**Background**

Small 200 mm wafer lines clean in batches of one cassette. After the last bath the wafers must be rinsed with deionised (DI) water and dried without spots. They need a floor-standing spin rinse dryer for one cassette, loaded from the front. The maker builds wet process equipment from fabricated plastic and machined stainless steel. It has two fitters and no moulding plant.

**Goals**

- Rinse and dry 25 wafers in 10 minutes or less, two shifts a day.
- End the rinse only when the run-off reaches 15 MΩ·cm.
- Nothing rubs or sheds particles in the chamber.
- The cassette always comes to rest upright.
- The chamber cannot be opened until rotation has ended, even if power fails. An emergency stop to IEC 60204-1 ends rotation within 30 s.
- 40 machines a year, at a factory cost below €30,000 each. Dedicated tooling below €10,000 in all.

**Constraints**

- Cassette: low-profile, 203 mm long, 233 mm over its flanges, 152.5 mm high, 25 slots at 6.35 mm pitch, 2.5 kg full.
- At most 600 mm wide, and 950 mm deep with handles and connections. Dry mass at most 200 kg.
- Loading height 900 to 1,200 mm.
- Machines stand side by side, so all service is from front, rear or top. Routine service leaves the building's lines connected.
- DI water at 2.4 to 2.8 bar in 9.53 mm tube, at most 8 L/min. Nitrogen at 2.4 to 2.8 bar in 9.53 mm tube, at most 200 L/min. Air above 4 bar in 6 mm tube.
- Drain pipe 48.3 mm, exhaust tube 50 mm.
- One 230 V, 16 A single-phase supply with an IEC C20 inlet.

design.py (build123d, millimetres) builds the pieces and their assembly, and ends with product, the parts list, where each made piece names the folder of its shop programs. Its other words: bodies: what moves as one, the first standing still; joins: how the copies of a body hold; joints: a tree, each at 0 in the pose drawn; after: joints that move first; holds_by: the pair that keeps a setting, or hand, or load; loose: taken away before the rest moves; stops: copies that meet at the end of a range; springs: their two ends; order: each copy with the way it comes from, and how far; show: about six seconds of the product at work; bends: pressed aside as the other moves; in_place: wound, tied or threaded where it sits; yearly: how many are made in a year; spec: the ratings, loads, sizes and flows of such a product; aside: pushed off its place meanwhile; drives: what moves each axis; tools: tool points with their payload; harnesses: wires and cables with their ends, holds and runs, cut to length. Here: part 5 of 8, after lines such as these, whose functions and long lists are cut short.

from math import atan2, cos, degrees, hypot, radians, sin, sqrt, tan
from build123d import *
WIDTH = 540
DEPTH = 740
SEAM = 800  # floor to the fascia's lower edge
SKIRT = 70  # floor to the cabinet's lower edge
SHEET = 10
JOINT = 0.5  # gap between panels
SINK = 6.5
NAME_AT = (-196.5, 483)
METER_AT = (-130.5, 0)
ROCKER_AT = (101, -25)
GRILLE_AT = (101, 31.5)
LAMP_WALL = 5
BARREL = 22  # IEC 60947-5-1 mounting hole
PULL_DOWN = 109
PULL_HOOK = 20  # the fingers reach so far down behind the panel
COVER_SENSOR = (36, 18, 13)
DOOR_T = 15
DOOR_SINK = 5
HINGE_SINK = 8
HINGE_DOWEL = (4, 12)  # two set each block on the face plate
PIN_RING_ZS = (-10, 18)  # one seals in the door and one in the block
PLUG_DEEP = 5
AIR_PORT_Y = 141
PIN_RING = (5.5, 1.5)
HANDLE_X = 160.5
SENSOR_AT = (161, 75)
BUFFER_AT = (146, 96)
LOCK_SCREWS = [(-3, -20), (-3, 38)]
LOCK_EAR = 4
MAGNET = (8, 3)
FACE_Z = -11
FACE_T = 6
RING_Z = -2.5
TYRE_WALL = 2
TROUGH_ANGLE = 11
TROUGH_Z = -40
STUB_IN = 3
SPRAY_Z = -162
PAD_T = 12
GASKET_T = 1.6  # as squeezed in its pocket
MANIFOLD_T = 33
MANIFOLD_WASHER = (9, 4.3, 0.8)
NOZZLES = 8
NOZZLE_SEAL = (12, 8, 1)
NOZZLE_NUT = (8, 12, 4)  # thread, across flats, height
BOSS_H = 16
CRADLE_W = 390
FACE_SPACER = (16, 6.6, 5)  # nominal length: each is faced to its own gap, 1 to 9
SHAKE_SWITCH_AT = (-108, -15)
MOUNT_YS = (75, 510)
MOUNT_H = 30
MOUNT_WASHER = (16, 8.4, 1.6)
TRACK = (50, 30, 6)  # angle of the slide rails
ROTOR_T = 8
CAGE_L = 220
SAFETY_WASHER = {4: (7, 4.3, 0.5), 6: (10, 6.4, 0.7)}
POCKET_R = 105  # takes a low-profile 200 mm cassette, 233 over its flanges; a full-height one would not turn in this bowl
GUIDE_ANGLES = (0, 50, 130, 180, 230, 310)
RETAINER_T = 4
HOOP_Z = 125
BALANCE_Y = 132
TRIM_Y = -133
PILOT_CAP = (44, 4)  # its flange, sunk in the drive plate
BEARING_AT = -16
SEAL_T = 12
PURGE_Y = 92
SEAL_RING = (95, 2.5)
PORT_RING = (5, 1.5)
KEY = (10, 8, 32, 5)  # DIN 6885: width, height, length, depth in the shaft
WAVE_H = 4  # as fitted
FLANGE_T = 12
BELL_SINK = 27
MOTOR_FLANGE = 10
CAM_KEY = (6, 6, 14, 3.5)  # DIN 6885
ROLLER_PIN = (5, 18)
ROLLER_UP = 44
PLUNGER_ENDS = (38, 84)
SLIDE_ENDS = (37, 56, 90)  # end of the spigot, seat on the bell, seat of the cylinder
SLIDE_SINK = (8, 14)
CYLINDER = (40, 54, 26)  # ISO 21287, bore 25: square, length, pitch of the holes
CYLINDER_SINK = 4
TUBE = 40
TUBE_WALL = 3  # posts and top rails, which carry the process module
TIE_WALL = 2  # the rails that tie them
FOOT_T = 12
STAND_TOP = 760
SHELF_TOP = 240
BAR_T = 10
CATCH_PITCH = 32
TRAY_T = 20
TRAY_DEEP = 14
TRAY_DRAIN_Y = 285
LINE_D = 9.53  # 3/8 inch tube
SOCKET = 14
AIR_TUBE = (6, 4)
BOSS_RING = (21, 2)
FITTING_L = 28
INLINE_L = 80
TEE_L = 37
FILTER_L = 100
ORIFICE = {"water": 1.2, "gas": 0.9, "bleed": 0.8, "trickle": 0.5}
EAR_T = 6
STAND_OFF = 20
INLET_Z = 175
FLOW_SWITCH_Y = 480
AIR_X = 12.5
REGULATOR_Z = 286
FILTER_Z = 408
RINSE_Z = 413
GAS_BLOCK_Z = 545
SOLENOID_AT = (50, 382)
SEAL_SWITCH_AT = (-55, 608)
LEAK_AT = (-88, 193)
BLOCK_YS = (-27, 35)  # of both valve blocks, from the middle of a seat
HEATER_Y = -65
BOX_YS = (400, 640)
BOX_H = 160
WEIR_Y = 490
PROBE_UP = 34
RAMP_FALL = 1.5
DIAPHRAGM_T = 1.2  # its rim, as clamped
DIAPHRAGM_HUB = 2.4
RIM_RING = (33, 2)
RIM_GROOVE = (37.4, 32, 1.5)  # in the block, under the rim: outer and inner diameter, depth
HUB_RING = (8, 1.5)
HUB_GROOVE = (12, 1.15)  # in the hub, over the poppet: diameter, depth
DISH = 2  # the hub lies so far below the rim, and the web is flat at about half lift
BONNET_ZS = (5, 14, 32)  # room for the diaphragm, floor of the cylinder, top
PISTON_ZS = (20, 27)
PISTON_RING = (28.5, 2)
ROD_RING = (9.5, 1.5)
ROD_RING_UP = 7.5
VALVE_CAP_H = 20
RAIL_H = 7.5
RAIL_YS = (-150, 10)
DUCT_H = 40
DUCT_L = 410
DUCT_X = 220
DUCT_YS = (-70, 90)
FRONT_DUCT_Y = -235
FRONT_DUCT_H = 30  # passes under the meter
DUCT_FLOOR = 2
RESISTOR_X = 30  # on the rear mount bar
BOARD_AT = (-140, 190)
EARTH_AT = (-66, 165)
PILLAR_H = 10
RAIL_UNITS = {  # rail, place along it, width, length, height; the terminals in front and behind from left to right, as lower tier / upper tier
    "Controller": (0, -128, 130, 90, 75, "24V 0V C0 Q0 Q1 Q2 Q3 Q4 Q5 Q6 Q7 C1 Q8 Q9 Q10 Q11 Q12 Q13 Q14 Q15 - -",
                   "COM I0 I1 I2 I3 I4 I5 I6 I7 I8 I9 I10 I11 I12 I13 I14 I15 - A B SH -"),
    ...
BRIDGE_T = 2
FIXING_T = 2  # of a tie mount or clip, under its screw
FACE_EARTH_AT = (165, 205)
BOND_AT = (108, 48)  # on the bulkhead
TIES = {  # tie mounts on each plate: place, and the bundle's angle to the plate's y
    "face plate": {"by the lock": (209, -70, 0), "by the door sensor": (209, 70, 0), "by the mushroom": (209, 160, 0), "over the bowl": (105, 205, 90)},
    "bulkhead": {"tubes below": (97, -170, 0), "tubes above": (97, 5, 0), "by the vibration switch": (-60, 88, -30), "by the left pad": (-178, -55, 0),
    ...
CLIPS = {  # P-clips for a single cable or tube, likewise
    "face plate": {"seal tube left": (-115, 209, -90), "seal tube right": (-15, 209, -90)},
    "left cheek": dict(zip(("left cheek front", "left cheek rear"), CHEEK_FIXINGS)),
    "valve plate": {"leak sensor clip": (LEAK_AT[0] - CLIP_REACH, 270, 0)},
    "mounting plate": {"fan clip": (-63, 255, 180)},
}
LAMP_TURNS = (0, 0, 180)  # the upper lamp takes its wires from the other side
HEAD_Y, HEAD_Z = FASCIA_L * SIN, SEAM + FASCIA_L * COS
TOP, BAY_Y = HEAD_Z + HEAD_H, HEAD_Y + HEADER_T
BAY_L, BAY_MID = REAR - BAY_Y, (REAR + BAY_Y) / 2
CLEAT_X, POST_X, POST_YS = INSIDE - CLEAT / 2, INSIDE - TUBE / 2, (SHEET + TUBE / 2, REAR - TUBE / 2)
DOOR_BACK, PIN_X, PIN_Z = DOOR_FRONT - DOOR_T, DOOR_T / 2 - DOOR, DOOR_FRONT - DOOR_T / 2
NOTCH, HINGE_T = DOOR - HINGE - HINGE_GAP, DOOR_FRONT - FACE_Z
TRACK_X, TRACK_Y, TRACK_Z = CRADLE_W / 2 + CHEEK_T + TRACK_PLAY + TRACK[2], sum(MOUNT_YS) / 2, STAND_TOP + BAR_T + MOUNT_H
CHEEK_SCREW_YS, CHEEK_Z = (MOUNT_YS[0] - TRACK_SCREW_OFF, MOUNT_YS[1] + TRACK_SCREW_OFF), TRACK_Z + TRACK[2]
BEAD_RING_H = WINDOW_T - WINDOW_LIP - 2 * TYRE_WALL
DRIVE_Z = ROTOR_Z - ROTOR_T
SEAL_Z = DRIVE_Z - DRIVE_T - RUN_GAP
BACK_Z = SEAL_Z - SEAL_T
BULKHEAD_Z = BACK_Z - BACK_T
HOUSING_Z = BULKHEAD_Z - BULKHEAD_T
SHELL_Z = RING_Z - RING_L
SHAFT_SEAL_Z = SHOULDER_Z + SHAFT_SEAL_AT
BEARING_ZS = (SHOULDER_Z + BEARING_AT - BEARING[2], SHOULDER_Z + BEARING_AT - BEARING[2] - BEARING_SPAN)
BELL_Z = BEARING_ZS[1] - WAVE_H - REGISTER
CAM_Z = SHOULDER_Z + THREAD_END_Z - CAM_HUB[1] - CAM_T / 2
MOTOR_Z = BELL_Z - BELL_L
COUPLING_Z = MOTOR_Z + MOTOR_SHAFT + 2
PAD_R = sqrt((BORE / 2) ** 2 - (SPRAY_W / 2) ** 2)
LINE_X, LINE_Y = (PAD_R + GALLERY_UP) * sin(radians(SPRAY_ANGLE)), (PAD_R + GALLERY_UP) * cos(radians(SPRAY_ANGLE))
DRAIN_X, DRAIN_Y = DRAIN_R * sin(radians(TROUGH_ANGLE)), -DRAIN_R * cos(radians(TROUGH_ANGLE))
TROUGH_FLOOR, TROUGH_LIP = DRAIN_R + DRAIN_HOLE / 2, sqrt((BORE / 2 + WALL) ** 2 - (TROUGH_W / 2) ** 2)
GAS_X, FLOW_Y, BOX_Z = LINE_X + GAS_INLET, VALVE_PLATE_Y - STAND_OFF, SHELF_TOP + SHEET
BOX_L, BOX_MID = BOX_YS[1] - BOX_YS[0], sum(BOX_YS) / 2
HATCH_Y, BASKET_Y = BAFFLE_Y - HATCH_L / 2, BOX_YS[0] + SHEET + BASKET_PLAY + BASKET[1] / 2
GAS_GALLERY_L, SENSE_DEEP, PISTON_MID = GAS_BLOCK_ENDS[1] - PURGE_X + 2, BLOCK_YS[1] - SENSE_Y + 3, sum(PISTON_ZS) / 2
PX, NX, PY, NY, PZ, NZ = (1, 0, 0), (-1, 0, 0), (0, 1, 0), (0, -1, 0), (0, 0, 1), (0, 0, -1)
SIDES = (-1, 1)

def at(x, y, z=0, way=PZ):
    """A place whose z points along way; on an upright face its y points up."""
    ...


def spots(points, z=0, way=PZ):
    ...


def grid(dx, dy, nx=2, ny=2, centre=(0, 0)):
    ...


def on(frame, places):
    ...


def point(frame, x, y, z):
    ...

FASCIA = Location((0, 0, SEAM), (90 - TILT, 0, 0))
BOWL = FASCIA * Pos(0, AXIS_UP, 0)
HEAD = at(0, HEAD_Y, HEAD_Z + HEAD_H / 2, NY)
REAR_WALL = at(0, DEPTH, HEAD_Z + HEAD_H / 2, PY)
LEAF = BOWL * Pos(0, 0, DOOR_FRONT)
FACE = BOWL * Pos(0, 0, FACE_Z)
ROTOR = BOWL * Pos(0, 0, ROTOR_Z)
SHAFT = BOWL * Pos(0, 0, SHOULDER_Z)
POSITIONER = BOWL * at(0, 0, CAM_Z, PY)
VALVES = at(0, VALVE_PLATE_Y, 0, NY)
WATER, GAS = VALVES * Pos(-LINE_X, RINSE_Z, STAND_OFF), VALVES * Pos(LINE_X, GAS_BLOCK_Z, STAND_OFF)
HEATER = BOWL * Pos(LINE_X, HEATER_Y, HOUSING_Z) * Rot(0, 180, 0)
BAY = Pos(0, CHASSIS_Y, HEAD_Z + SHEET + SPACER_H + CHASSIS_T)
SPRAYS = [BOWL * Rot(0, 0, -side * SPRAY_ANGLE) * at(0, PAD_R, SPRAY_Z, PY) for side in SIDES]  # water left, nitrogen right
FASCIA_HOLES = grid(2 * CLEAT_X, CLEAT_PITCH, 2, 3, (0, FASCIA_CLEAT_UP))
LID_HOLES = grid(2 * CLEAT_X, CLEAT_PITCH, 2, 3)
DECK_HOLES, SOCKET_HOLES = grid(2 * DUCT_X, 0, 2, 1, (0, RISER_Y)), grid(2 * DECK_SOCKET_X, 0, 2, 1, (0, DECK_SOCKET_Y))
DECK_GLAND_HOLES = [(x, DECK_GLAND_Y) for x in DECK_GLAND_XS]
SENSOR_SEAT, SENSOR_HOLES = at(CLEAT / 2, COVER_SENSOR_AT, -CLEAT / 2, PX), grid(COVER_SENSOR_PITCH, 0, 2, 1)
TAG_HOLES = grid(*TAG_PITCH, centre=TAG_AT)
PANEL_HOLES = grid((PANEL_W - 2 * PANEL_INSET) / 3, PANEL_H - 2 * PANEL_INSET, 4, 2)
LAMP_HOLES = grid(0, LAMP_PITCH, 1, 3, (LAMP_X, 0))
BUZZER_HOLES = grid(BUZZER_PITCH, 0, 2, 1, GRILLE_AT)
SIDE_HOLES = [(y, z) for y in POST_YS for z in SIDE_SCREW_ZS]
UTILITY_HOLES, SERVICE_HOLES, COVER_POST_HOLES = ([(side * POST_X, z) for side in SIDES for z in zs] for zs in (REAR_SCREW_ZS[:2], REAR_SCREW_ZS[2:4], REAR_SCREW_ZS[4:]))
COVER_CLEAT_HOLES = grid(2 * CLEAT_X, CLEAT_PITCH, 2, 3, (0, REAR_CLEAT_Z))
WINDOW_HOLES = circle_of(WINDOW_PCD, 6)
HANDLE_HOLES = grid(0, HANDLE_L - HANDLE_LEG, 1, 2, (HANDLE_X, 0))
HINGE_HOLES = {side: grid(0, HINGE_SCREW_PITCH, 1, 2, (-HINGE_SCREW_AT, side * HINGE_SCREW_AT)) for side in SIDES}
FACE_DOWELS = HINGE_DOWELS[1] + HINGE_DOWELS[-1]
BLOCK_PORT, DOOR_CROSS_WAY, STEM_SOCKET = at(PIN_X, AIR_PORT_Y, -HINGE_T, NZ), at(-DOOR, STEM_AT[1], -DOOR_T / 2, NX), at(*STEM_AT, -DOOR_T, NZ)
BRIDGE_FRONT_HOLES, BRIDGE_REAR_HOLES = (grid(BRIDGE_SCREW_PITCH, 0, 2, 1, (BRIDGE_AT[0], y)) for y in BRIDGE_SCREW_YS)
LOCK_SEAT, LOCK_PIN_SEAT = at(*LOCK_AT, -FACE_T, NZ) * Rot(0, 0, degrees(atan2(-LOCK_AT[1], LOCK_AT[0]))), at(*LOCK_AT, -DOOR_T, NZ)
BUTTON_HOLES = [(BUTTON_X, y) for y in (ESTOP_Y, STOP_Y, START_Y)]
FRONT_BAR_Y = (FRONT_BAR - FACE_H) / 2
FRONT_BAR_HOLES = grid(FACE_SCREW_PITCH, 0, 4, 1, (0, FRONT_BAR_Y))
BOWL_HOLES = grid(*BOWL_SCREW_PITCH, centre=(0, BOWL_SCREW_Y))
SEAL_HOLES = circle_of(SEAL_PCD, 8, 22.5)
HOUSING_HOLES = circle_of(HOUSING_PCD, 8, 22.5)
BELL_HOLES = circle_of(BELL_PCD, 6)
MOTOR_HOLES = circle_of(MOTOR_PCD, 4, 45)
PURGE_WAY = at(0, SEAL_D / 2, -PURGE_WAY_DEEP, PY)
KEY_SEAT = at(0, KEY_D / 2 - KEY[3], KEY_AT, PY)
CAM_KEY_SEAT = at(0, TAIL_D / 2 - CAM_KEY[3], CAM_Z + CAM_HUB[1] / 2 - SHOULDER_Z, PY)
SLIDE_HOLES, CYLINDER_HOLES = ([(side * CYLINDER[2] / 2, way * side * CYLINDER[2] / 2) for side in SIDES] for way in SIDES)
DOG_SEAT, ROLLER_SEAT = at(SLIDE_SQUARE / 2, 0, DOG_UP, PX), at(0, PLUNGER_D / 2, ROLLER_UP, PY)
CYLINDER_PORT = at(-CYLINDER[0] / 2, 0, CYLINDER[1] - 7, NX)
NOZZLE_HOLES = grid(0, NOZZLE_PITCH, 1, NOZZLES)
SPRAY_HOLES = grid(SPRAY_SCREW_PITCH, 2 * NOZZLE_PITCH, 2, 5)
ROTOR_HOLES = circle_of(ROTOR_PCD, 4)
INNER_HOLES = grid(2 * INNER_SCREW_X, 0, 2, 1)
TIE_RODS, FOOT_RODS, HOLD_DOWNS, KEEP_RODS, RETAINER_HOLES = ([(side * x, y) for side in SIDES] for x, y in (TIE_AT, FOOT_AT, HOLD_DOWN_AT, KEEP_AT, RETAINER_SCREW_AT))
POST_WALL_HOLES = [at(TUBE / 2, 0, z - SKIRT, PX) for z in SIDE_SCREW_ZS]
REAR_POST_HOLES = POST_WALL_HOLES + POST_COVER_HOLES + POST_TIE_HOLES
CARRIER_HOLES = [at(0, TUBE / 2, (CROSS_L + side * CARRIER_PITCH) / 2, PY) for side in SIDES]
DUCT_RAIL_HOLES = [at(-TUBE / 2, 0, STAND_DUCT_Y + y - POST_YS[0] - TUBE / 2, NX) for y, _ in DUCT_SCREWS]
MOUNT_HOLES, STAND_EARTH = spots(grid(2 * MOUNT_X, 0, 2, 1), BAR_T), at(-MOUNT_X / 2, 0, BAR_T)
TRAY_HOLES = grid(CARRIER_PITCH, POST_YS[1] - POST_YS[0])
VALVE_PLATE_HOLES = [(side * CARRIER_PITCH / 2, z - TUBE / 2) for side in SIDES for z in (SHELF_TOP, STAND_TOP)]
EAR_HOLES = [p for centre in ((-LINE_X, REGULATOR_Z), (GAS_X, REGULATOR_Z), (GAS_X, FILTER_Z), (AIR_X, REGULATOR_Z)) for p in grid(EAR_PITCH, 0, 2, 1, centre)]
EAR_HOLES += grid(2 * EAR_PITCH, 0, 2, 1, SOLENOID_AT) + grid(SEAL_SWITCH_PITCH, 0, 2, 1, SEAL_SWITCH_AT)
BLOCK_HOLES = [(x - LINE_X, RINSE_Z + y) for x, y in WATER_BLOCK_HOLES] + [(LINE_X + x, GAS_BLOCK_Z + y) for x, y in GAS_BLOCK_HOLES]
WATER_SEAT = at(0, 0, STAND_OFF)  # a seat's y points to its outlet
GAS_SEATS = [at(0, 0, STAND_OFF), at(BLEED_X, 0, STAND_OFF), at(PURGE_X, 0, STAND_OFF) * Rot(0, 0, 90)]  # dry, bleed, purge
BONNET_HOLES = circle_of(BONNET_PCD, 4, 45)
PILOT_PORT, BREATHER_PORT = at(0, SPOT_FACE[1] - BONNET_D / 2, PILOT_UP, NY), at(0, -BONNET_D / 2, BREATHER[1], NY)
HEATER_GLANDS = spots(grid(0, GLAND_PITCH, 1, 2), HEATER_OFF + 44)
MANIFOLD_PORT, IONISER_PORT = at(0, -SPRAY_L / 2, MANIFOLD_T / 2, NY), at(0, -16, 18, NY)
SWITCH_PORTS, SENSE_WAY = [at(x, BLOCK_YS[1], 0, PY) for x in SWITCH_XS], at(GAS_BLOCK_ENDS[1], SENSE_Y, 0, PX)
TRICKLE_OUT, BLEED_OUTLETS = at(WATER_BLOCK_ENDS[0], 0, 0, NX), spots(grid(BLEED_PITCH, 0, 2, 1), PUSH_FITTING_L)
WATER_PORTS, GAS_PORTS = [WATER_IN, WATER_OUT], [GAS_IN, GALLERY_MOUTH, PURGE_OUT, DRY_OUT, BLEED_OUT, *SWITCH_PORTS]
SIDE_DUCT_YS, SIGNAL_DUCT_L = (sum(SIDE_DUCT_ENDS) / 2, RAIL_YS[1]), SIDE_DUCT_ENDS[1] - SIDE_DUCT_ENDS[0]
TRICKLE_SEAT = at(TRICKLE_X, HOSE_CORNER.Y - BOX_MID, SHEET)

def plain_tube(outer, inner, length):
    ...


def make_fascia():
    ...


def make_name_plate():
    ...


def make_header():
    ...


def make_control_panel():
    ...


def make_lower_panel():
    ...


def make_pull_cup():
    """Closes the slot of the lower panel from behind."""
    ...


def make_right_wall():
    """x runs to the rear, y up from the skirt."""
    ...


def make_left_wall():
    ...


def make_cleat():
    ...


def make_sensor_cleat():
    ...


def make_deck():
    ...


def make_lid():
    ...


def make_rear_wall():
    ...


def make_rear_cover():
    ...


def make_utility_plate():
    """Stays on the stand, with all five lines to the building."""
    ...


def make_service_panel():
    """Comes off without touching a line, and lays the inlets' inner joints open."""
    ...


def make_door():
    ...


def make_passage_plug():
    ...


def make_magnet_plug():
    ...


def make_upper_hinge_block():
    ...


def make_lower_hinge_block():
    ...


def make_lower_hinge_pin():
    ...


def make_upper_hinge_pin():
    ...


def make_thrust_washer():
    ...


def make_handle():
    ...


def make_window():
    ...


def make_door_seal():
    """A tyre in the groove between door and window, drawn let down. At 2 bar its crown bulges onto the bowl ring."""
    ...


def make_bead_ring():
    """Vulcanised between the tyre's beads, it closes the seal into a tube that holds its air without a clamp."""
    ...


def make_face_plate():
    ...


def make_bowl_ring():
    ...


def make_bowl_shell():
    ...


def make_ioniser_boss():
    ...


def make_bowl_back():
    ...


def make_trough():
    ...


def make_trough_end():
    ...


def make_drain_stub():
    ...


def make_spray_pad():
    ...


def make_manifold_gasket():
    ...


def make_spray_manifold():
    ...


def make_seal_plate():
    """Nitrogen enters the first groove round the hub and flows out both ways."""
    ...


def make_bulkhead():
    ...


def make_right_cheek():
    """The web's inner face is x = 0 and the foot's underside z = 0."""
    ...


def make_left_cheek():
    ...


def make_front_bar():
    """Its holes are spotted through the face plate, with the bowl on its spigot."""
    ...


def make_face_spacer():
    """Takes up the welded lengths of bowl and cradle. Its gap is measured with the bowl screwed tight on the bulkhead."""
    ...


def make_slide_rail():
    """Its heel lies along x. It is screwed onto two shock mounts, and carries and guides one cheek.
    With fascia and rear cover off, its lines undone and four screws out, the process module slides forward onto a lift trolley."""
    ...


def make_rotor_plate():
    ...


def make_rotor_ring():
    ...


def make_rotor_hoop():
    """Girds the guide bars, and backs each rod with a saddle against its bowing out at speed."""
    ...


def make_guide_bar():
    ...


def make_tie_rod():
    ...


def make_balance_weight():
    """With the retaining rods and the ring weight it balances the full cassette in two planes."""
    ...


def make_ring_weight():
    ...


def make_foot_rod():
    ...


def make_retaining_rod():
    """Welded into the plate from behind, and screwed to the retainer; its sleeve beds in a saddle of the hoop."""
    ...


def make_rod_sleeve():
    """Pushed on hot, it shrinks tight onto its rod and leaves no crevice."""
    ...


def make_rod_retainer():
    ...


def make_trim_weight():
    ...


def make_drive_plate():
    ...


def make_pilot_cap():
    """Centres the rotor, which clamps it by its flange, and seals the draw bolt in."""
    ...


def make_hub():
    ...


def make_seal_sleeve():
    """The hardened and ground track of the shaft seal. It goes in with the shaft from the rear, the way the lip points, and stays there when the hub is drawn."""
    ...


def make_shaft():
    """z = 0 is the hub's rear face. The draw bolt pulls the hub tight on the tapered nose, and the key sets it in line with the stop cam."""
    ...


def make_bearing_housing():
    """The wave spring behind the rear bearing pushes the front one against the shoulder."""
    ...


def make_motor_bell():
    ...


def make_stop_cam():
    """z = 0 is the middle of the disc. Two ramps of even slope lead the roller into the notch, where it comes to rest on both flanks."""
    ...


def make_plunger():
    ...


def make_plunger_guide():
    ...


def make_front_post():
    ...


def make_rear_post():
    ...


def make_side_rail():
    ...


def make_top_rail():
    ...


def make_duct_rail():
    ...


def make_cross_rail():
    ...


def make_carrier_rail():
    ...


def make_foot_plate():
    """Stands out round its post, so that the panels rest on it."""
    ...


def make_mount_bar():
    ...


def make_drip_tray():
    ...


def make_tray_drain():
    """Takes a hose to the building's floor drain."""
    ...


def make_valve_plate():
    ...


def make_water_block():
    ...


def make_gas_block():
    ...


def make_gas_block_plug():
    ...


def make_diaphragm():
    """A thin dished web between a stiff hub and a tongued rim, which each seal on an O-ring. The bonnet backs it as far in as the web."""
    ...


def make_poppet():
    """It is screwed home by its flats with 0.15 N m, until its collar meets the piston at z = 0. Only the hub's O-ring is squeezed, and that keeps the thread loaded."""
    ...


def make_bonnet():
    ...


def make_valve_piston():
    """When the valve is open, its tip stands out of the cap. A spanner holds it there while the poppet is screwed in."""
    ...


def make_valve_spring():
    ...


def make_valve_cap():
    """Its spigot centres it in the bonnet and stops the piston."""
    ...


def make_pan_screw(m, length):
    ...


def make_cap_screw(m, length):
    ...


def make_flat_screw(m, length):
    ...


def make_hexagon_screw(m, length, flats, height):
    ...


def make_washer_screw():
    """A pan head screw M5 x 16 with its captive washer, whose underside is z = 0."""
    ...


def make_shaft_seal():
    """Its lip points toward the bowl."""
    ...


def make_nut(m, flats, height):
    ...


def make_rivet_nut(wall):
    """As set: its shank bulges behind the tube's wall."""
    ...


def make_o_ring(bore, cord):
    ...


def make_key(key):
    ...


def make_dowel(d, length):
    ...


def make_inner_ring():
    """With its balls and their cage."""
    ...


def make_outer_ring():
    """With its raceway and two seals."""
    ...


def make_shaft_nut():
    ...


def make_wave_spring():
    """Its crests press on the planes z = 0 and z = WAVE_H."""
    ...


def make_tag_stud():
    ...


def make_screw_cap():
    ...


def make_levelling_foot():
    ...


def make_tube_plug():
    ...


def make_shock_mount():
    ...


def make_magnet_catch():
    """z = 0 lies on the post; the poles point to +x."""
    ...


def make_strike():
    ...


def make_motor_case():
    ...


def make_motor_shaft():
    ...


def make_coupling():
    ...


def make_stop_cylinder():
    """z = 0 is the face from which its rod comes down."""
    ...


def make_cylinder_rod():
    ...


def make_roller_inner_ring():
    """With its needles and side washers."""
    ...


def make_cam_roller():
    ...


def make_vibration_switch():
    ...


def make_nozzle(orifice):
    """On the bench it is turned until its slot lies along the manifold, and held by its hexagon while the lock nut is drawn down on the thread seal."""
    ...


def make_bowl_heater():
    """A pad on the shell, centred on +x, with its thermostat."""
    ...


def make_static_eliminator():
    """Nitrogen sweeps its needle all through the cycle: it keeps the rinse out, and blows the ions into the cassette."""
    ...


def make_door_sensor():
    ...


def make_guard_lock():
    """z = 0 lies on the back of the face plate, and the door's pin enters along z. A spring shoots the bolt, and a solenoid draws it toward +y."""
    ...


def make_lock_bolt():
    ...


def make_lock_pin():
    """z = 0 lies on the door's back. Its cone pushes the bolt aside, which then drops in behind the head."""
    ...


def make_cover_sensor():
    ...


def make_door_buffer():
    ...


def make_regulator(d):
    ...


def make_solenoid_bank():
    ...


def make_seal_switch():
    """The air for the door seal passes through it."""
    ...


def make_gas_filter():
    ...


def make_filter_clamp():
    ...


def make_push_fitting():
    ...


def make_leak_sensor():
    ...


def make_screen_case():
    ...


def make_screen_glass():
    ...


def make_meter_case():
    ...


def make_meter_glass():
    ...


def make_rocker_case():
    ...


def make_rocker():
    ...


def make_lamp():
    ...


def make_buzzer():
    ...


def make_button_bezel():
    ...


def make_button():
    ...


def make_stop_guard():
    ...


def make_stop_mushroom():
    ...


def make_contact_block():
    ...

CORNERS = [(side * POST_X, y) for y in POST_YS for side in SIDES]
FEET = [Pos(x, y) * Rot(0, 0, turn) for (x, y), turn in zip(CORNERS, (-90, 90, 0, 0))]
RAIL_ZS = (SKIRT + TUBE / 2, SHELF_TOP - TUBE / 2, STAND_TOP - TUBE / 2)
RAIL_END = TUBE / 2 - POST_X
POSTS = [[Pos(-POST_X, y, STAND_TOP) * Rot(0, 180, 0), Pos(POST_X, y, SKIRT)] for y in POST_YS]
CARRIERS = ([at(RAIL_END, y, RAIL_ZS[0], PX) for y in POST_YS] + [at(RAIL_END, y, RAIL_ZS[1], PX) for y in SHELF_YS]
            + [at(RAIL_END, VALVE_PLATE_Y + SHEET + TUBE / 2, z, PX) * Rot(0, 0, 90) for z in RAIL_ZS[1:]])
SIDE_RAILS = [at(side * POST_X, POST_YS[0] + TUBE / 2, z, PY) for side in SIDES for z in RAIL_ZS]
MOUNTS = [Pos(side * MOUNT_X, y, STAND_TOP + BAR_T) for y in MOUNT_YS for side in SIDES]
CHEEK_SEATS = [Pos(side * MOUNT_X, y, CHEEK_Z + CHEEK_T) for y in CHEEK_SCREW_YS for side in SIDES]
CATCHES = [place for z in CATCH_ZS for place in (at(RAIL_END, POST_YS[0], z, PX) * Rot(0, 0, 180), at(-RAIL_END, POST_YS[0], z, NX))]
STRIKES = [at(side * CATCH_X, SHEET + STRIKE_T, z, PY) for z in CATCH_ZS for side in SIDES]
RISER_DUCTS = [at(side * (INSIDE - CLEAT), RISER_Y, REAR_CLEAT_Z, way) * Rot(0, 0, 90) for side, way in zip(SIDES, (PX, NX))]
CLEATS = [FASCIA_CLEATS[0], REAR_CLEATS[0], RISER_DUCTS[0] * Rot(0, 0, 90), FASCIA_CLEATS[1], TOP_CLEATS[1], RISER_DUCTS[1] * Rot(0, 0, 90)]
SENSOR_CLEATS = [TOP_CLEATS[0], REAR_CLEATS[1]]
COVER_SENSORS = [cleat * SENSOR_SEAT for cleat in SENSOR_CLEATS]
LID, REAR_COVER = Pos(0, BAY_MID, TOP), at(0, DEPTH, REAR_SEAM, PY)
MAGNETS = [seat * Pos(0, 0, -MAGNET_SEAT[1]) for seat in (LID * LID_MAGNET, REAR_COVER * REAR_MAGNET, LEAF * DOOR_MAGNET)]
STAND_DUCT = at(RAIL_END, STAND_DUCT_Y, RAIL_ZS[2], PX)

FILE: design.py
NUT_SEATS = {  # each tube's rivet nuts
    **{f"{name}-{k + 1}": on(tube, holes) for name, tubes, holes in (("Front post", POSTS[0], POST_WALL_HOLES), ("Rear post", POSTS[1], REAR_POST_HOLES))
       for k, tube in enumerate(tubes)},
    "Duct rail-1": on(SIDE_RAILS[2], DUCT_RAIL_HOLES)}
RIVET_NUTS = {"Rivet nut": [(tube, seat) for tube, seats in NUT_SEATS.items() for seat in seats],
              "Carrier rivet nut": [(f"Carrier rail-{k + 1}", seat) for k, tube in enumerate(CARRIERS) for seat in on(tube, CARRIER_HOLES)]}
DUCTS, FRONT_DUCT = [BAY * Pos(0, y) for y in DUCT_YS] + RISER_DUCTS, BAY * Pos(0, FRONT_DUCT_Y)
SIGNAL_DUCT, SIDE_DUCT = (BAY * Pos(side * DUCT_X, y) * Rot(0, 0, side * 90) for side, y in zip(SIDES, SIDE_DUCT_YS))
DUCT_COVERS = DUCTS + [STAND_DUCT, SIGNAL_DUCT * Pos((DUCT_L - SIGNAL_DUCT_L) / 2, 0)]  # the probe's cable rises from the signal duct's open end
DUCT_COVERS += [SIDE_DUCT, FRONT_DUCT * Pos(0, 0, FRONT_DUCT_H - DUCT_H)]
FIXING_FACES = {  # what carries tie mounts and clips: the frame that they are placed in, the side that they stand on, and their screws
    "face plate": (FACE * Pos(0, 0, -FACE_T), NZ, "Face clip screw"), "bulkhead": (BOWL * Pos(0, 0, HOUSING_Z), NZ, "Cradle clip screw"),
    "right cheek": (at(CRADLE_W / 2, 0, CHEEK_Z, PX), NZ, "Cradle clip screw"), "left cheek": (at(-CRADLE_W / 2, 0, CHEEK_Z, PX), PZ, "Cradle clip screw"),
    "valve plate": (VALVES, PZ, "Plate clip screw"), "valve plate back": (VALVES * Pos(0, 0, -SHEET), NZ, "Plate clip screw"),
    "rear post": (at(RAIL_END, POST_YS[1], 0, PX), PZ, "Post clip screw"), "mounting plate": (BAY, PZ, "Bay clip screw"),
    "left riser": (RISER_DUCTS[0] * Pos(0, 0, DUCT_FLOOR), PZ, "Riser screw"), "right riser": (RISER_DUCTS[1] * Pos(0, 0, DUCT_FLOOR), PZ, "Riser screw"),
}
TIE_MOUNTS, CABLE_CLIPS = ({name: FIXING_FACES[plate][0] * Pos(x, y) * Rot(0, 0, turn) * at(0, 0, 0, FIXING_FACES[plate][1])
                            for plate, fixings in table.items() for name, (x, y, turn) in fixings.items()} for table in (TIES, CLIPS))
FIXED_BY = {screw: [name for table in (TIES, CLIPS) for plate, fixings in table.items() if FIXING_FACES[plate][2] == screw for name in fixings]
            for _, _, screw in FIXING_FACES.values()}
FIXING_SEATS = {screw: [{**TIE_MOUNTS, **CABLE_CLIPS}[name] * Pos(0, 0, FIXING_T) for name in names] for screw, names in FIXED_BY.items()}
BRIDGE_SEATS = on(BOWL, spots(BRIDGE_FRONT_HOLES, FACE_Z - FACE_T - BRIDGE_T, NZ) + spots(BRIDGE_REAR_HOLES, HOUSING_Z - BRIDGE_T, NZ))
SIGNAL_SOCKET, HEATER_SOCKET = spots(SOCKET_HOLES, HEAD_Z, NZ)
GLANDS = on(HEATER, HEATER_GLANDS) + spots(DECK_GLAND_HOLES, HEAD_Z, NZ)  # gas heater, its thermocouple, encoder, motor
IONISER = BOWL * at(0, PAD_R + BOSS_H, SPRAY_Z, PY)
CYLINDER_FACE, SHAKE_SWITCH = POSITIONER * Pos(0, 0, SLIDE_ENDS[2]), BOWL * at(*SHAKE_SWITCH_AT, HOUSING_Z, NZ)
LOCK = FACE * LOCK_SEAT
DRAW_SEAT = BOWL * Pos(0, 0, DRIVE_Z - PILOT_CAP[1])
ROTOR_BOLTS = on(ROTOR, spots(ROTOR_HOLES) + spots(KEEP_RODS, CAGE_L + ROTOR_T + RETAINER_T))
RETAINER_SCREWS = on(ROTOR, spots(RETAINER_HOLES, CAGE_L + ROTOR_T + RETAINER_T))
UPPER_PIN, LOWER_PIN = BOWL * at(PIN_X, NOTCH, PIN_Z, PY), BOWL * at(PIN_X, -NOTCH, PIN_Z, NY)
TROUGH = BOWL * Rot(0, 0, TROUGH_ANGLE) * Pos(0, -TROUGH_LIP, TROUGH_Z)
MANIFOLDS = [spray * Pos(0, 0, PAD_T) for spray in SPRAYS]
NOZZLE_SEATS = [manifold * spot for manifold in MANIFOLDS for spot in spots(NOZZLE_HOLES, GASKET_T, NZ)]
MANIFOLD_SEATS = [manifold * spot for manifold in MANIFOLDS for spot in spots(SPRAY_HOLES, MANIFOLD_T)]
PORT_RINGS = [FACE * Pos(PIN_X, AIR_PORT_Y, 0.4 * PORT_RING[1]), BOWL * Pos(0, PURGE_Y, BACK_Z + 0.4 * PORT_RING[1])]
LINKS = [Pos(x, FLOW_Y, z - SOCKET) for x, top in ((-LINE_X, RINSE_Z + BLOCK_YS[1] + FITTING_L), (GAS_X, FILTER_Z + FILTER_L / 2)) for z in (REGULATOR_Z + INLINE_L / 2, top)]
LINKS += [at(TEE_L - SOCKET - LINE_X, FLOW_Y, GAS_BLOCK_Z, PX)]
INTERFACE = BAY * Pos(*BOARD_AT, PILLAR_H)
LEAK_SENSOR = Pos(*LEAK_AT, SKIRT + TUBE + TRAY_T - TRAY_DEEP)
EARTHS = [BAY * Pos(*EARTH_AT) * Rot(0, 0, -90), Pos(0, MOUNT_YS[1], STAND_TOP) * STAND_EARTH * Rot(0, 0, 90), BOWL * at(-LINE_X, HEATER_Y, HOUSING_Z, NZ) * Rot(0, 0, -90),
          FACE * at(*FACE_EARTH_AT, -FACE_T, NZ) * Rot(0, 0, 180), BOWL * at(*BOND_AT, HOUSING_Z, NZ) * Rot(0, 0, -90)]  # plate, stand, cradle, and both ends of the bowl's bond
RESISTOR = Pos(RESISTOR_X, MOUNT_YS[1], STAND_TOP + BAR_T)
BOWL_HEATERS = [BOWL * Rot(0, 0, angle) * Pos(0, 0, SPRAY_Z) for angle in (195, -15)]
BLOCK_PORTS = on(WATER, WATER_PORTS) + on(GAS, GAS_PORTS) + [WATER * TRICKLE_OUT]
SPRAY_PORTS = [manifold * MANIFOLD_PORT for manifold in MANIFOLDS]
CRADLE_PORTS = [FACE * at(PIN_X, AIR_PORT_Y, -FACE_T, NZ), BOWL * at(0, PURGE_Y, BULKHEAD_Z, NZ), CYLINDER_FACE * CYLINDER_PORT]  # door seal, shaft seal, stop cylinder
ACTUATORS = {"rinse": WATER * WATER_SEAT * Rot(0, 0, 180), **{name: GAS * Pos(seat.position) for name, seat in zip(("dry", "bleed", "purge"), GAS_SEATS)}}
SEAL_SWITCH = VALVES * Pos(*SEAL_SWITCH_AT)
WATER_INLET, TRICKLE_IN = at(-LINE_X, DEPTH, INLET_Z, PY), Pos(DRAIN_X, BOX_MID, BOX_Z + BOX_H) * TRICKLE_SEAT
HATCH = Pos(DRAIN_X, HATCH_Y, BOX_Z + BOX_H + SHEET)
FLOW_SWITCH = at(-LINE_X, FLOW_SWITCH_Y, SHELF_TOP, NZ)
RAMP = Pos(DRAIN_X, BOX_YS[1] - SHEET - JOINT / 2, BOX_Z) * Rot(-RAMP_FALL, 0, 0)
WEIR_Z = point(RAMP, 0, WEIR_Y - RAMP.position.Y, SHEET).Z
PROBE = at(DRAIN_X, BOX_YS[0], BOX_Z + PROBE_UP, NY)


def on_rail(name):
    rail, x = RAIL_UNITS[name][:2]
    return BAY * Pos(x, RAIL_YS[rail], RAIL_H)


def in_valves(*places):
    return [valve * place for valve in ACTUATORS.values() for place in places]


def each(places, piece):
    return [place * piece for place in places]


if __name__ == "__main__":
    cover_screw, clip_screw, short_screw = make_washer_screw(), make_pan_screw(5, 12), make_pan_screw(5, 8)
    lamp, bezel, button = make_lamp(), make_button_bezel(), make_button()
    assembly = Compound(children=[
        # stand
        *each(POSTS[0], make_front_post()),  # Front post
        *each(POSTS[1], make_rear_post()),  # Rear post
        *each(SIDE_RAILS[:2] + SIDE_RAILS[3:5], make_side_rail()),  # Side rail
        SIDE_RAILS[5] * make_top_rail(),  # Top rail-1
        SIDE_RAILS[2] * make_duct_rail(),  # Duct rail-1
        *each([at(RAIL_END, y, RAIL_ZS[2], PX) for y in POST_YS], make_cross_rail()),  # Cross rail
        *each(CARRIERS, make_carrier_rail()),  # Carrier rail
        *each(spots(CORNERS, SKIRT), make_foot_plate()),  # Foot plate
        *each([Pos(0, y, STAND_TOP) for y in MOUNT_YS], make_mount_bar()),  # Mount bar
        *each([seat for tube, seat in RIVET_NUTS["Rivet nut"]], make_rivet_nut(TUBE_WALL)),  # Rivet nut
        *each([seat for tube, seat in RIVET_NUTS["Carrier rivet nut"]], make_rivet_nut(TIE_WALL)),  # Carrier rivet nut
        *each(FEET, make_levelling_foot()),  # Levelling foot
        *each(spots(CORNERS, SKIRT - FOOT_T, NZ), make_nut(12, 18, 6)),  # Foot nut
        *each(spots(CORNERS, STAND_TOP), make_tube_plug()),  # Tube plug
        *each(MOUNTS, make_shock_mount()),  # Shock mount
        *each([Pos(side * TRACK_X, TRACK_Y, TRACK_Z) * Rot(0, 0, side * 90) for side in SIDES], make_slide_rail()),  # Slide rail
        *each(on(Pos(0, 0, MOUNT_H + TRACK[2]), MOUNTS), make_flat_screw(8, 16)),  # Rail screw
        *each(CHEEK_SEATS, plain_tube(*MOUNT_WASHER)),  # Mount washer
        *each(on(Pos(0, 0, MOUNT_WASHER[2]), CHEEK_SEATS), make_hexagon_screw(8, 16, 13, 5.3)),  # Mount screw
        Pos(0, sum(POST_YS) / 2, SKIRT + TUBE) * make_drip_tray(),  # Drip tray-1
        at(0, sum(POST_YS) / 2 + TRAY_DRAIN_Y, SKIRT + TUBE + TRAY_T - TRAY_DEEP, NZ) * make_tray_drain(),  # Tray drain-1
        *each(on(Pos(0, sum(POST_YS) / 2), spots(TRAY_HOLES, SKIRT + TUBE + SHEET / 2)), cover_screw),  # Tray screw
        LEAK_SENSOR * make_leak_sensor(),  # Leak sensor-1
        *each(CATCHES, make_magnet_catch()),  # Magnet catch
        *each([catch * spot for catch in CATCHES for spot in spots(grid(0, CATCH_PITCH, 1, 2), 3)], make_pan_screw(3, 8)),  # Catch screw
        # cabinet
        at(WIDTH / 2, 0, SKIRT, PX) * make_right_wall(),  # Right wall-1

        at(-WIDTH / 2, 0, SKIRT, NX) * make_left_wall(),  # Left wall-1
        HEAD * make_header(),  # Header-1
        REAR_WALL * make_rear_wall(),  # Rear wall-1
        Pos(0, BAY_MID, HEAD_Z + SHEET) * make_deck(),  # Deck-1
        *each(CLEATS, make_cleat()),  # Cleat
        *each(SENSOR_CLEATS, make_sensor_cleat()),  # Sensor cleat
        *each(COVER_SENSORS, make_cover_sensor()),  # Cover sensor
        *each([sensor * spot for sensor in COVER_SENSORS for spot in spots(SENSOR_HOLES, COVER_SENSOR[2])], make_pan_screw(4, 25)),  # Sensor screw
        *each(MAGNETS[:2], plain_tube(MAGNET[0], 0, MAGNET[1])),  # Cover magnet
        *each([magnet * Pos(0, 0, MAGNET[1]) for magnet in MAGNETS], make_magnet_plug()),  # Magnet plug
        *each([at(side * (WIDTH - SHEET) / 2, y, z, way) for side, way in zip(SIDES, (NX, PX)) for y, z in SIDE_HOLES], cover_screw),  # Wall screw
        LID * make_lid(),  # Top cover-1
        *each(on(Pos(0, BAY_MID), spots(LID_HOLES, TOP - SHEET / 2)), make_pan_screw(5, 20)),  # Top screw
        REAR_COVER * make_rear_cover(),  # Rear cover-1
        at(0, DEPTH, SKIRT, PY) * make_service_panel(),  # Service panel-1
        at(0, DEPTH, SKIRT, PY) * make_utility_plate(),  # Utility plate-1
        *each([at(x, DEPTH - SHEET / 2, z, PY) for x, z in UTILITY_HOLES + SERVICE_HOLES + COVER_POST_HOLES], cover_screw),  # Rear post screw
        *each([at(x, DEPTH - SHEET / 2, z, PY) for x, z in COVER_CLEAT_HOLES], cover_screw),  # Rear cleat screw
        FASCIA * make_fascia(),  # Fascia-1
        *each(on(FASCIA, spots(FASCIA_HOLES, -SINK)), make_pan_screw(5, 20)),  # Fascia screw
        *each(on(FASCIA, spots(FASCIA_HOLES)), make_screw_cap()),  # Screw cap
        FASCIA * Pos(*NAME_AT) * make_name_plate(),  # Name plate-1
        *each(on(FASCIA, spots(TAG_HOLES)), make_tag_stud()),  # Tag stud
        at(0, 0, SKIRT, NY) * make_lower_panel(),  # Lower panel-1
        at(0, SHEET, SEAM - PULL_DOWN - PULL_HOOK / 2, NY) * make_pull_cup(),  # Pull cup-1
        *each(STRIKES, make_strike()),  # Strike
        *each(STRIKES, make_flat_screw(3, 10)),  # Strike screw
        # control panel
        HEAD * make_control_panel(),  # Control panel-1
        *each(on(HEAD, spots(PANEL_HOLES)), make_pan_screw(5, 20)),  # Panel screw
        HEAD * make_screen_case(),  # Touch screen-1
        HEAD * make_screen_glass(),  # Screen glass-1
        HEAD * Pos(*METER_AT) * make_meter_case(),  # Resistivity meter-1
        HEAD * Pos(*METER_AT) * make_meter_glass(),  # Meter display-1
        HEAD * Pos(*ROCKER_AT) * make_rocker_case(),  # Power switch-1
        HEAD * Pos(*ROCKER_AT) * make_rocker(),  # Rocker-1
        HEAD * Pos(*LAMP_HOLES[0]) * lamp,  # Green lamp-1
        HEAD * Pos(*LAMP_HOLES[1]) * lamp,  # Amber lamp-1
        HEAD * Pos(*LAMP_HOLES[2]) * Rot(0, 0, LAMP_TURNS[2]) * lamp,  # Alarm lamp-1
        *each(on(HEAD, spots(LAMP_HOLES, -LAMP_WALL, NZ)), plain_tube(29, BARREL, 8)),  # Lamp nut
        HEAD * at(*GRILLE_AT, -SHEET, NZ) * make_buzzer(),  # Buzzer-1
        *each(on(HEAD, spots(BUZZER_HOLES, -SHEET - 2, NZ)), make_pan_screw(3, 8)),  # Buzzer screw
        FACE * Pos(*BUTTON_HOLES[0]) * make_stop_guard(),  # Emergency stop-1
        FACE * Pos(*BUTTON_HOLES[0]) * make_stop_mushroom(),  # Mushroom-1
        FACE * Pos(*BUTTON_HOLES[1]) * bezel,  # Stop bezel-1
        FACE * Pos(*BUTTON_HOLES[1]) * button,  # Stop button-1
        FACE * Pos(*BUTTON_HOLES[2]) * bezel,  # Start bezel-1
        FACE * Pos(*BUTTON_HOLES[2]) * button,  # Start button-1
        *each(on(FACE, spots(BUTTON_HOLES, -FACE_T)), make_contact_block()),  # Contact block
        # door
        LEAF * make_door(),  # Door-1
        BOWL * Pos(0, 0, DOOR_BACK) * make_window(),  # Window-1
        BOWL * Pos(0, 0, DOOR_BACK) * make_door_seal(),  # Door seal-1
        BOWL * Pos(0, 0, DOOR_BACK - TYRE_WALL - BEAD_RING_H) * make_bead_ring(),  # Bead ring-1
        *each(on(LEAF, spots(WINDOW_HOLES, -DOOR_SINK)), make_pan_screw(4, 20)),  # Window screw
        LEAF * Pos(HANDLE_X, 0) * make_handle(),  # Handle-1
        *each(on(LEAF, spots(HANDLE_HOLES, DOOR_SINK - DOOR_T, NZ)), make_cap_screw(4, 20)),  # Handle screw
        MAGNETS[2] * plain_tube(MAGNET[0], 0, MAGNET[1]),  # Door magnet-1
        *each([way * Pos(0, 0, -PLUG_DEEP) for way in (LEAF * DOOR_CROSS_WAY, BOWL * Pos(0, 0, SEAL_Z) * PURGE_WAY)], make_passage_plug()),  # Passage plug
        LEAF * make_upper_hinge_block(),  # Upper hinge block-1
        LEAF * make_lower_hinge_block(),  # Lower hinge block-1
        UPPER_PIN * make_upper_hinge_pin(),  # Upper hinge pin-1
        LOWER_PIN * make_lower_hinge_pin(),  # Lower hinge pin-1
        LOWER_PIN * make_thrust_washer(),  # Thrust washer-1
        *each(on(LEAF, spots(HINGE_HOLES[1] + HINGE_HOLES[-1], -HINGE_SINK)), make_pan_screw(5, 25)),  # Hinge screw
        *each(on(FACE, spots(FACE_DOWELS, -FACE_T)), make_dowel(*HINGE_DOWEL)),  # Hinge dowel
        *each(PORT_RINGS, make_o_ring(*PORT_RING)),  # Port O-ring
        *each([UPPER_PIN * Pos(0, 0, z) for z in PIN_RING_ZS], make_o_ring(*PIN_RING)),  # Pin O-ring
        FACE * Pos(*SENSOR_AT) * make_door_sensor(),  # Door sensor-1
        FACE * Pos(*BUFFER_AT) * make_door_buffer(),  # Door buffer-1
        LOCK * make_guard_lock(),  # Guard lock-1
        LOCK * make_lock_bolt(),  # Lock bolt-1
        *each(on(LOCK, spots(LOCK_SCREWS, LOCK_EAR)), make_cap_screw(5, 10)),  # Lock screw
        LEAF * LOCK_PIN_SEAT * make_lock_pin(),  # Lock pin-1
        # cradle and bowl
        Pos(CRADLE_W / 2, 0, CHEEK_Z) * make_right_cheek(),  # Right cheek-1
        Pos(-CRADLE_W / 2, 0, CHEEK_Z) * make_left_cheek(),  # Left cheek-1
        BOWL * Pos(0, 0, BULKHEAD_Z) * make_bulkhead(),  # Bulkhead-1
        FACE * Pos(0, FRONT_BAR_Y, -FACE_T - FACE_SPACER[2]) * make_front_bar(),  # Front bar-1
        *each(on(FACE, spots(FRONT_BAR_HOLES, -FACE_T, NZ)), make_face_spacer()),  # Face spacer
        FACE * make_face_plate(),  # Face plate-1
        *each(on(FACE, spots(FRONT_BAR_HOLES)), make_flat_screw(6, 25)),  # Face screw
        BOWL * Pos(0, 0, RING_Z) * make_bowl_ring(),  # Bowl ring-1
        BOWL * Pos(0, 0, SHELL_Z) * make_bowl_shell(),  # Bowl shell-1
        BOWL * Pos(0, 0, BACK_Z) * make_bowl_back(),  # Bowl back-1
        *each(on(BOWL, spots(BOWL_HOLES, HOUSING_Z, NZ)), make_cap_screw(6, 16)),  # Bowl screw
        TROUGH * make_trough(),  # Trough-1
        TROUGH * make_trough_end(),  # Trough end-1
        BOWL * at(DRAIN_X, DRAIN_Y, BULKHEAD_Z + STUB_IN, NZ) * make_drain_stub(),  # Drain stub-1
        *each(SPRAYS, make_spray_pad()),  # Spray pad
        *each(MANIFOLDS, make_manifold_gasket()),  # Manifold gasket
        *each(MANIFOLDS, make_spray_manifold()),  # Spray manifold
        *each(MANIFOLD_SEATS, plain_tube(*MANIFOLD_WASHER)),  # Manifold washer
        *each([seat * Pos(0, 0, MANIFOLD_WASHER[2]) for seat in MANIFOLD_SEATS], make_cap_screw(4, 40)),  # Manifold screw
        *each(NOZZLE_SEATS[:NOZZLES], make_nozzle(ORIFICE["water"])),  # Nozzle
        *each(NOZZLE_SEATS[NOZZLES:], make_nozzle(ORIFICE["gas"])),  # Gas nozzle
        *each(NOZZLE_SEATS, plain_tube(*NOZZLE_SEAL)),  # Nozzle washer
        *each([seat * Pos(0, 0, NOZZLE_SEAL[2]) for seat in NOZZLE_SEATS], make_nut(*NOZZLE_NUT)),  # Nozzle nut
        *each(BOWL_HEATERS, make_bowl_heater()),  # Bowl heater
        IONISER * Pos(0, 0, -BOSS_H) * make_ioniser_boss(),  # Ioniser boss-1
        IONISER * make_static_eliminator(),  # Static eliminator-1
        BOWL * Pos(0, 0, SEAL_Z) * make_seal_plate(),  # Seal plate-1
        BOWL * Pos(0, 0, BACK_Z + 0.4 * SEAL_RING[1]) * make_o_ring(*SEAL_RING),  # Seal plate O-ring-1
        *each(on(BOWL, spots(SEAL_HOLES, SEAL_Z - SEAL_T / 2)), make_cap_screw(5, 12)),  # Seal plate screw
        *each(CRADLE_PORTS, make_push_fitting()),  # Push fitting
        # rotor
        ROTOR * make_rotor_plate(),  # Rotor plate-1
        ROTOR * Pos(0, 0, CAGE_L) * make_rotor_ring(),  # Rotor ring-1
        *each([ROTOR * Rot(0, 0, angle) * Pos(POCKET_R, 0) for angle in GUIDE_ANGLES], make_guide_bar()),  # Guide bar
        *each(on(ROTOR, spots(TIE_RODS)), make_tie_rod()),  # Tie rod
        *each(on(ROTOR, spots(FOOT_RODS) + [spot * Rot(0, 0, 180) for spot in spots(HOLD_DOWNS)]), make_foot_rod()),  # Foot rod
        ROTOR * Pos(0, BALANCE_Y) * make_balance_weight(),  # Balance weight-1
        ROTOR * Pos(0, BALANCE_Y, CAGE_L) * make_ring_weight(),  # Ring weight-1
        ROTOR * Pos(0, TRIM_Y) * make_trim_weight(),  # Trim weight-1
        *each(on(ROTOR, spots(KEEP_RODS)), make_retaining_rod()),  # Retaining rod
        *each(on(ROTOR, spots(KEEP_RODS)), make_rod_sleeve()),  # Rod sleeve
        ROTOR * Pos(0, 0, HOOP_Z) * make_rotor_hoop(),  # Rotor hoop-1
        ROTOR * Pos(0, 0, CAGE_L + ROTOR_T) * make_rod_retainer(),  # Rod retainer-1
        *each(on(ROTOR, spots(INNER_HOLES)), plain_tube(*SAFETY_WASHER[4])),  # Small safety washer
        *each(ROTOR_BOLTS + RETAINER_SCREWS, plain_tube(*SAFETY_WASHER[6])),  # Safety washer
        *each([seat * Pos(0, 0, SAFETY_WASHER[6][2]) for seat in RETAINER_SCREWS], make_cap_screw(6, 12)),  # Retainer screw
        *each([seat * Pos(0, 0, SAFETY_WASHER[6][2]) for seat in ROTOR_BOLTS], make_cap_screw(6, 16)),  # Rotor bolt
        *each(on(ROTOR, spots(INNER_HOLES, SAFETY_WASHER[4][2])), make_cap_screw(4, 20)),  # Rotor screw
        # spindle and motor
        BOWL * Pos(0, 0, DRIVE_Z) * make_drive_plate(),  # Drive plate-1
        SHAFT * Rot(0, 0, 90) * make_hub(),  # Hub-1
        SHAFT * make_shaft(),  # Shaft-1
        SHAFT * Pos(0, 0, BEARING_AT) * make_seal_sleeve(),  # Seal sleeve-1
        SHAFT * KEY_SEAT * make_key(KEY),  # Key-1
        DRAW_SEAT * plain_tube(*MOUNT_WASHER),  # Draw washer-1
        DRAW_SEAT * Pos(0, 0, MOUNT_WASHER[2]) * make_cap_screw(8, 30),  # Draw bolt-1
        BOWL * Pos(0, 0, DRIVE_Z) * make_pilot_cap(),  # Pilot cap-1
        DRAW_SEAT * Pos(0, 0, 0.4 * BOSS_RING[1]) * make_o_ring(*BOSS_RING),  # Cap O-ring-1
        BOWL * Pos(0, 0, SHAFT_SEAL_Z) * make_shaft_seal(),  # Shaft seal-1
        *each([BOWL * Pos(0, 0, z) for z in BEARING_ZS], make_inner_ring()),  # Bearing inner ring
        *each([BOWL * Pos(0, 0, z) for z in BEARING_ZS], make_outer_ring()),  # Bearing outer ring
        BOWL * Pos(0, 0, BEARING_ZS[1] - WAVE_H) * make_wave_spring(),  # Wave spring-1
        BOWL * Pos(0, 0, BEARING_ZS[1]) * make_shaft_nut(),  # Shaft nut-1
        BOWL * Pos(0, 0, HOUSING_Z) * make_bearing_housing(),  # Bearing housing-1
        *each(on(BOWL, spots(HOUSING_HOLES, HOUSING_Z - FLANGE_T, NZ)), make_cap_screw(8, 20)),  # Housing screw
        BOWL * Pos(0, 0, BELL_Z) * make_motor_bell(),  # Motor bell-1
        *each(on(BOWL, spots(BELL_HOLES, MOTOR_Z + BELL_SINK, NZ)), make_cap_screw(6, 70)),  # Bell screw
        BOWL * Pos(0, 0, COUPLING_Z) * make_coupling(),  # Coupling-1
        BOWL * Pos(0, 0, MOTOR_Z) * make_motor_case(),  # Motor case-1
        BOWL * Pos(0, 0, MOTOR_Z) * make_motor_shaft(),  # Motor shaft-1
        *each(on(BOWL, spots(MOTOR_HOLES, MOTOR_Z - MOTOR_FLANGE, NZ)), make_cap_screw(5, 20)),  # Motor screw
        # stop positioner
        BOWL * Pos(0, 0, CAM_Z) * Rot(0, 0, 90) * make_stop_cam(),  # Stop cam-1
        SHAFT * CAM_KEY_SEAT * make_key(CAM_KEY),  # Cam key-1
        POSITIONER * make_plunger(),  # Plunger-1
        POSITIONER * at(0, 0, ROLLER_UP, PY) * make_cam_roller(),  # Cam roller-1
        POSITIONER * at(0, 0, ROLLER_UP, PY) * make_roller_inner_ring(),  # Roller inner ring-1
        POSITIONER * at(0, -ROLLER_PIN[1] / 2, ROLLER_UP, PY) * make_dowel(*ROLLER_PIN),  # Roller pin-1
        POSITIONER * make_plunger_guide(),  # Plunger guide-1
        *each(on(POSITIONER, spots(SLIDE_HOLES, SLIDE_ENDS[2] - SLIDE_SINK[1])), make_cap_screw(4, 30)),  # Guide screw
        POSITIONER * DOG_SEAT * make_cap_screw(4, 12),  # Dog screw-1
        CYLINDER_FACE * make_stop_cylinder(),  # Stop cylinder-1
        POSITIONER * Pos(0, 0, PLUNGER_ENDS[1]) * make_cylinder_rod(),  # Cylinder rod-1
        *each(on(CYLINDER_FACE, spots(CYLINDER_HOLES, CYLINDER[1] - CYLINDER_SINK)), make_cap_screw(4, 60)),  # Cylinder screw
        SHAKE_SWITCH * make_vibration_switch(),  # Vibration switch-1
        # water, gas and air
        VALVES * Pos(0, SHELF_TOP - TUBE) * make_valve_plate(),  # Valve plate-1
        *each(on(VALVES, spots(VALVE_PLATE_HOLES, -SHEET / 2)), cover_screw),  # Valve plate screw
        VALVES * Pos(-LINE_X, REGULATOR_Z) * make_regulator(LINE_D),  # Water regulator-1
        VALVES * Pos(GAS_X, REGULATOR_Z) * make_regulator(LINE_D),  # Gas regulator-1
        VALVES * Pos(AIR_X, REGULATOR_Z) * make_regulator(AIR_TUBE[0]),  # Air regulator-1
        Pos(GAS_X, FLOW_Y, FILTER_Z) * make_gas_filter(),  # Gas filter-1
        VALVES * Pos(GAS_X, FILTER_Z) * make_filter_clamp(),  # Filter clip-1
        VALVES * Pos(*SOLENOID_AT) * make_solenoid_bank(),  # Solenoid bank-1
        SEAL_SWITCH * make_seal_switch(),  # Seal pressure switch-1
        *each(on(VALVES, spots(EAR_HOLES, EAR_T)), make_cap_screw(5, 16)),  # Valve screw
        WATER * make_water_block(),  # Water block-1
        GAS * make_gas_block(),  # Gas block-1
        GAS * SENSE_WAY * Pos(0, 0, -PLUG_DEEP) * make_gas_block_plug(),  # Gas block plug-1
        *each(on(VALVES, spots(BLOCK_HOLES, 2 * STAND_OFF)), make_cap_screw(5, 50)),  # Block screw
        *each(ACTUATORS.values(), make_diaphragm()),  # Diaphragm

        *each(in_valves(Pos(0, 0, -DIAPHRAGM_T - RIM_GROOVE[2] / 2)), make_o_ring(*RIM_RING)),  # Rim O-ring
        *each(in_valves(Pos(0, 0, HUB_GROOVE[1] / 2 - DISH - DIAPHRAGM_HUB)), make_o_ring(*HUB_RING)),  # Poppet O-ring
        *each(in_valves(Pos(0, 0, -DISH)), make_poppet()),  # Poppet
        *each(ACTUATORS.values(), make_bonnet()),  # Valve bonnet
        *each(ACTUATORS.values(), make_valve_piston()),  # Valve piston
        *each(in_valves(Pos(0, 0, PISTON_MID)), make_o_ring(*PISTON_RING)),  # Piston O-ring
        *each(in_valves(Pos(0, 0, ROD_RING_UP)), make_o_ring(*ROD_RING)),  # Rod O-ring
        *each(in_valves(Pos(0, 0, PISTON_ZS[1])), make_valve_spring()),  # Valve spring
        *each(ACTUATORS.values(), make_valve_cap()),  # Valve cap
        *each(in_valves(*spots(BONNET_HOLES, BONNET_ZS[2] + VALVE_CAP_H)), make_cap_screw(4, 60)),  # Bonnet screw
        *each(in_valves(PILOT_PORT) + [TRICKLE_IN], make_push_fitting()),  # Push fitting
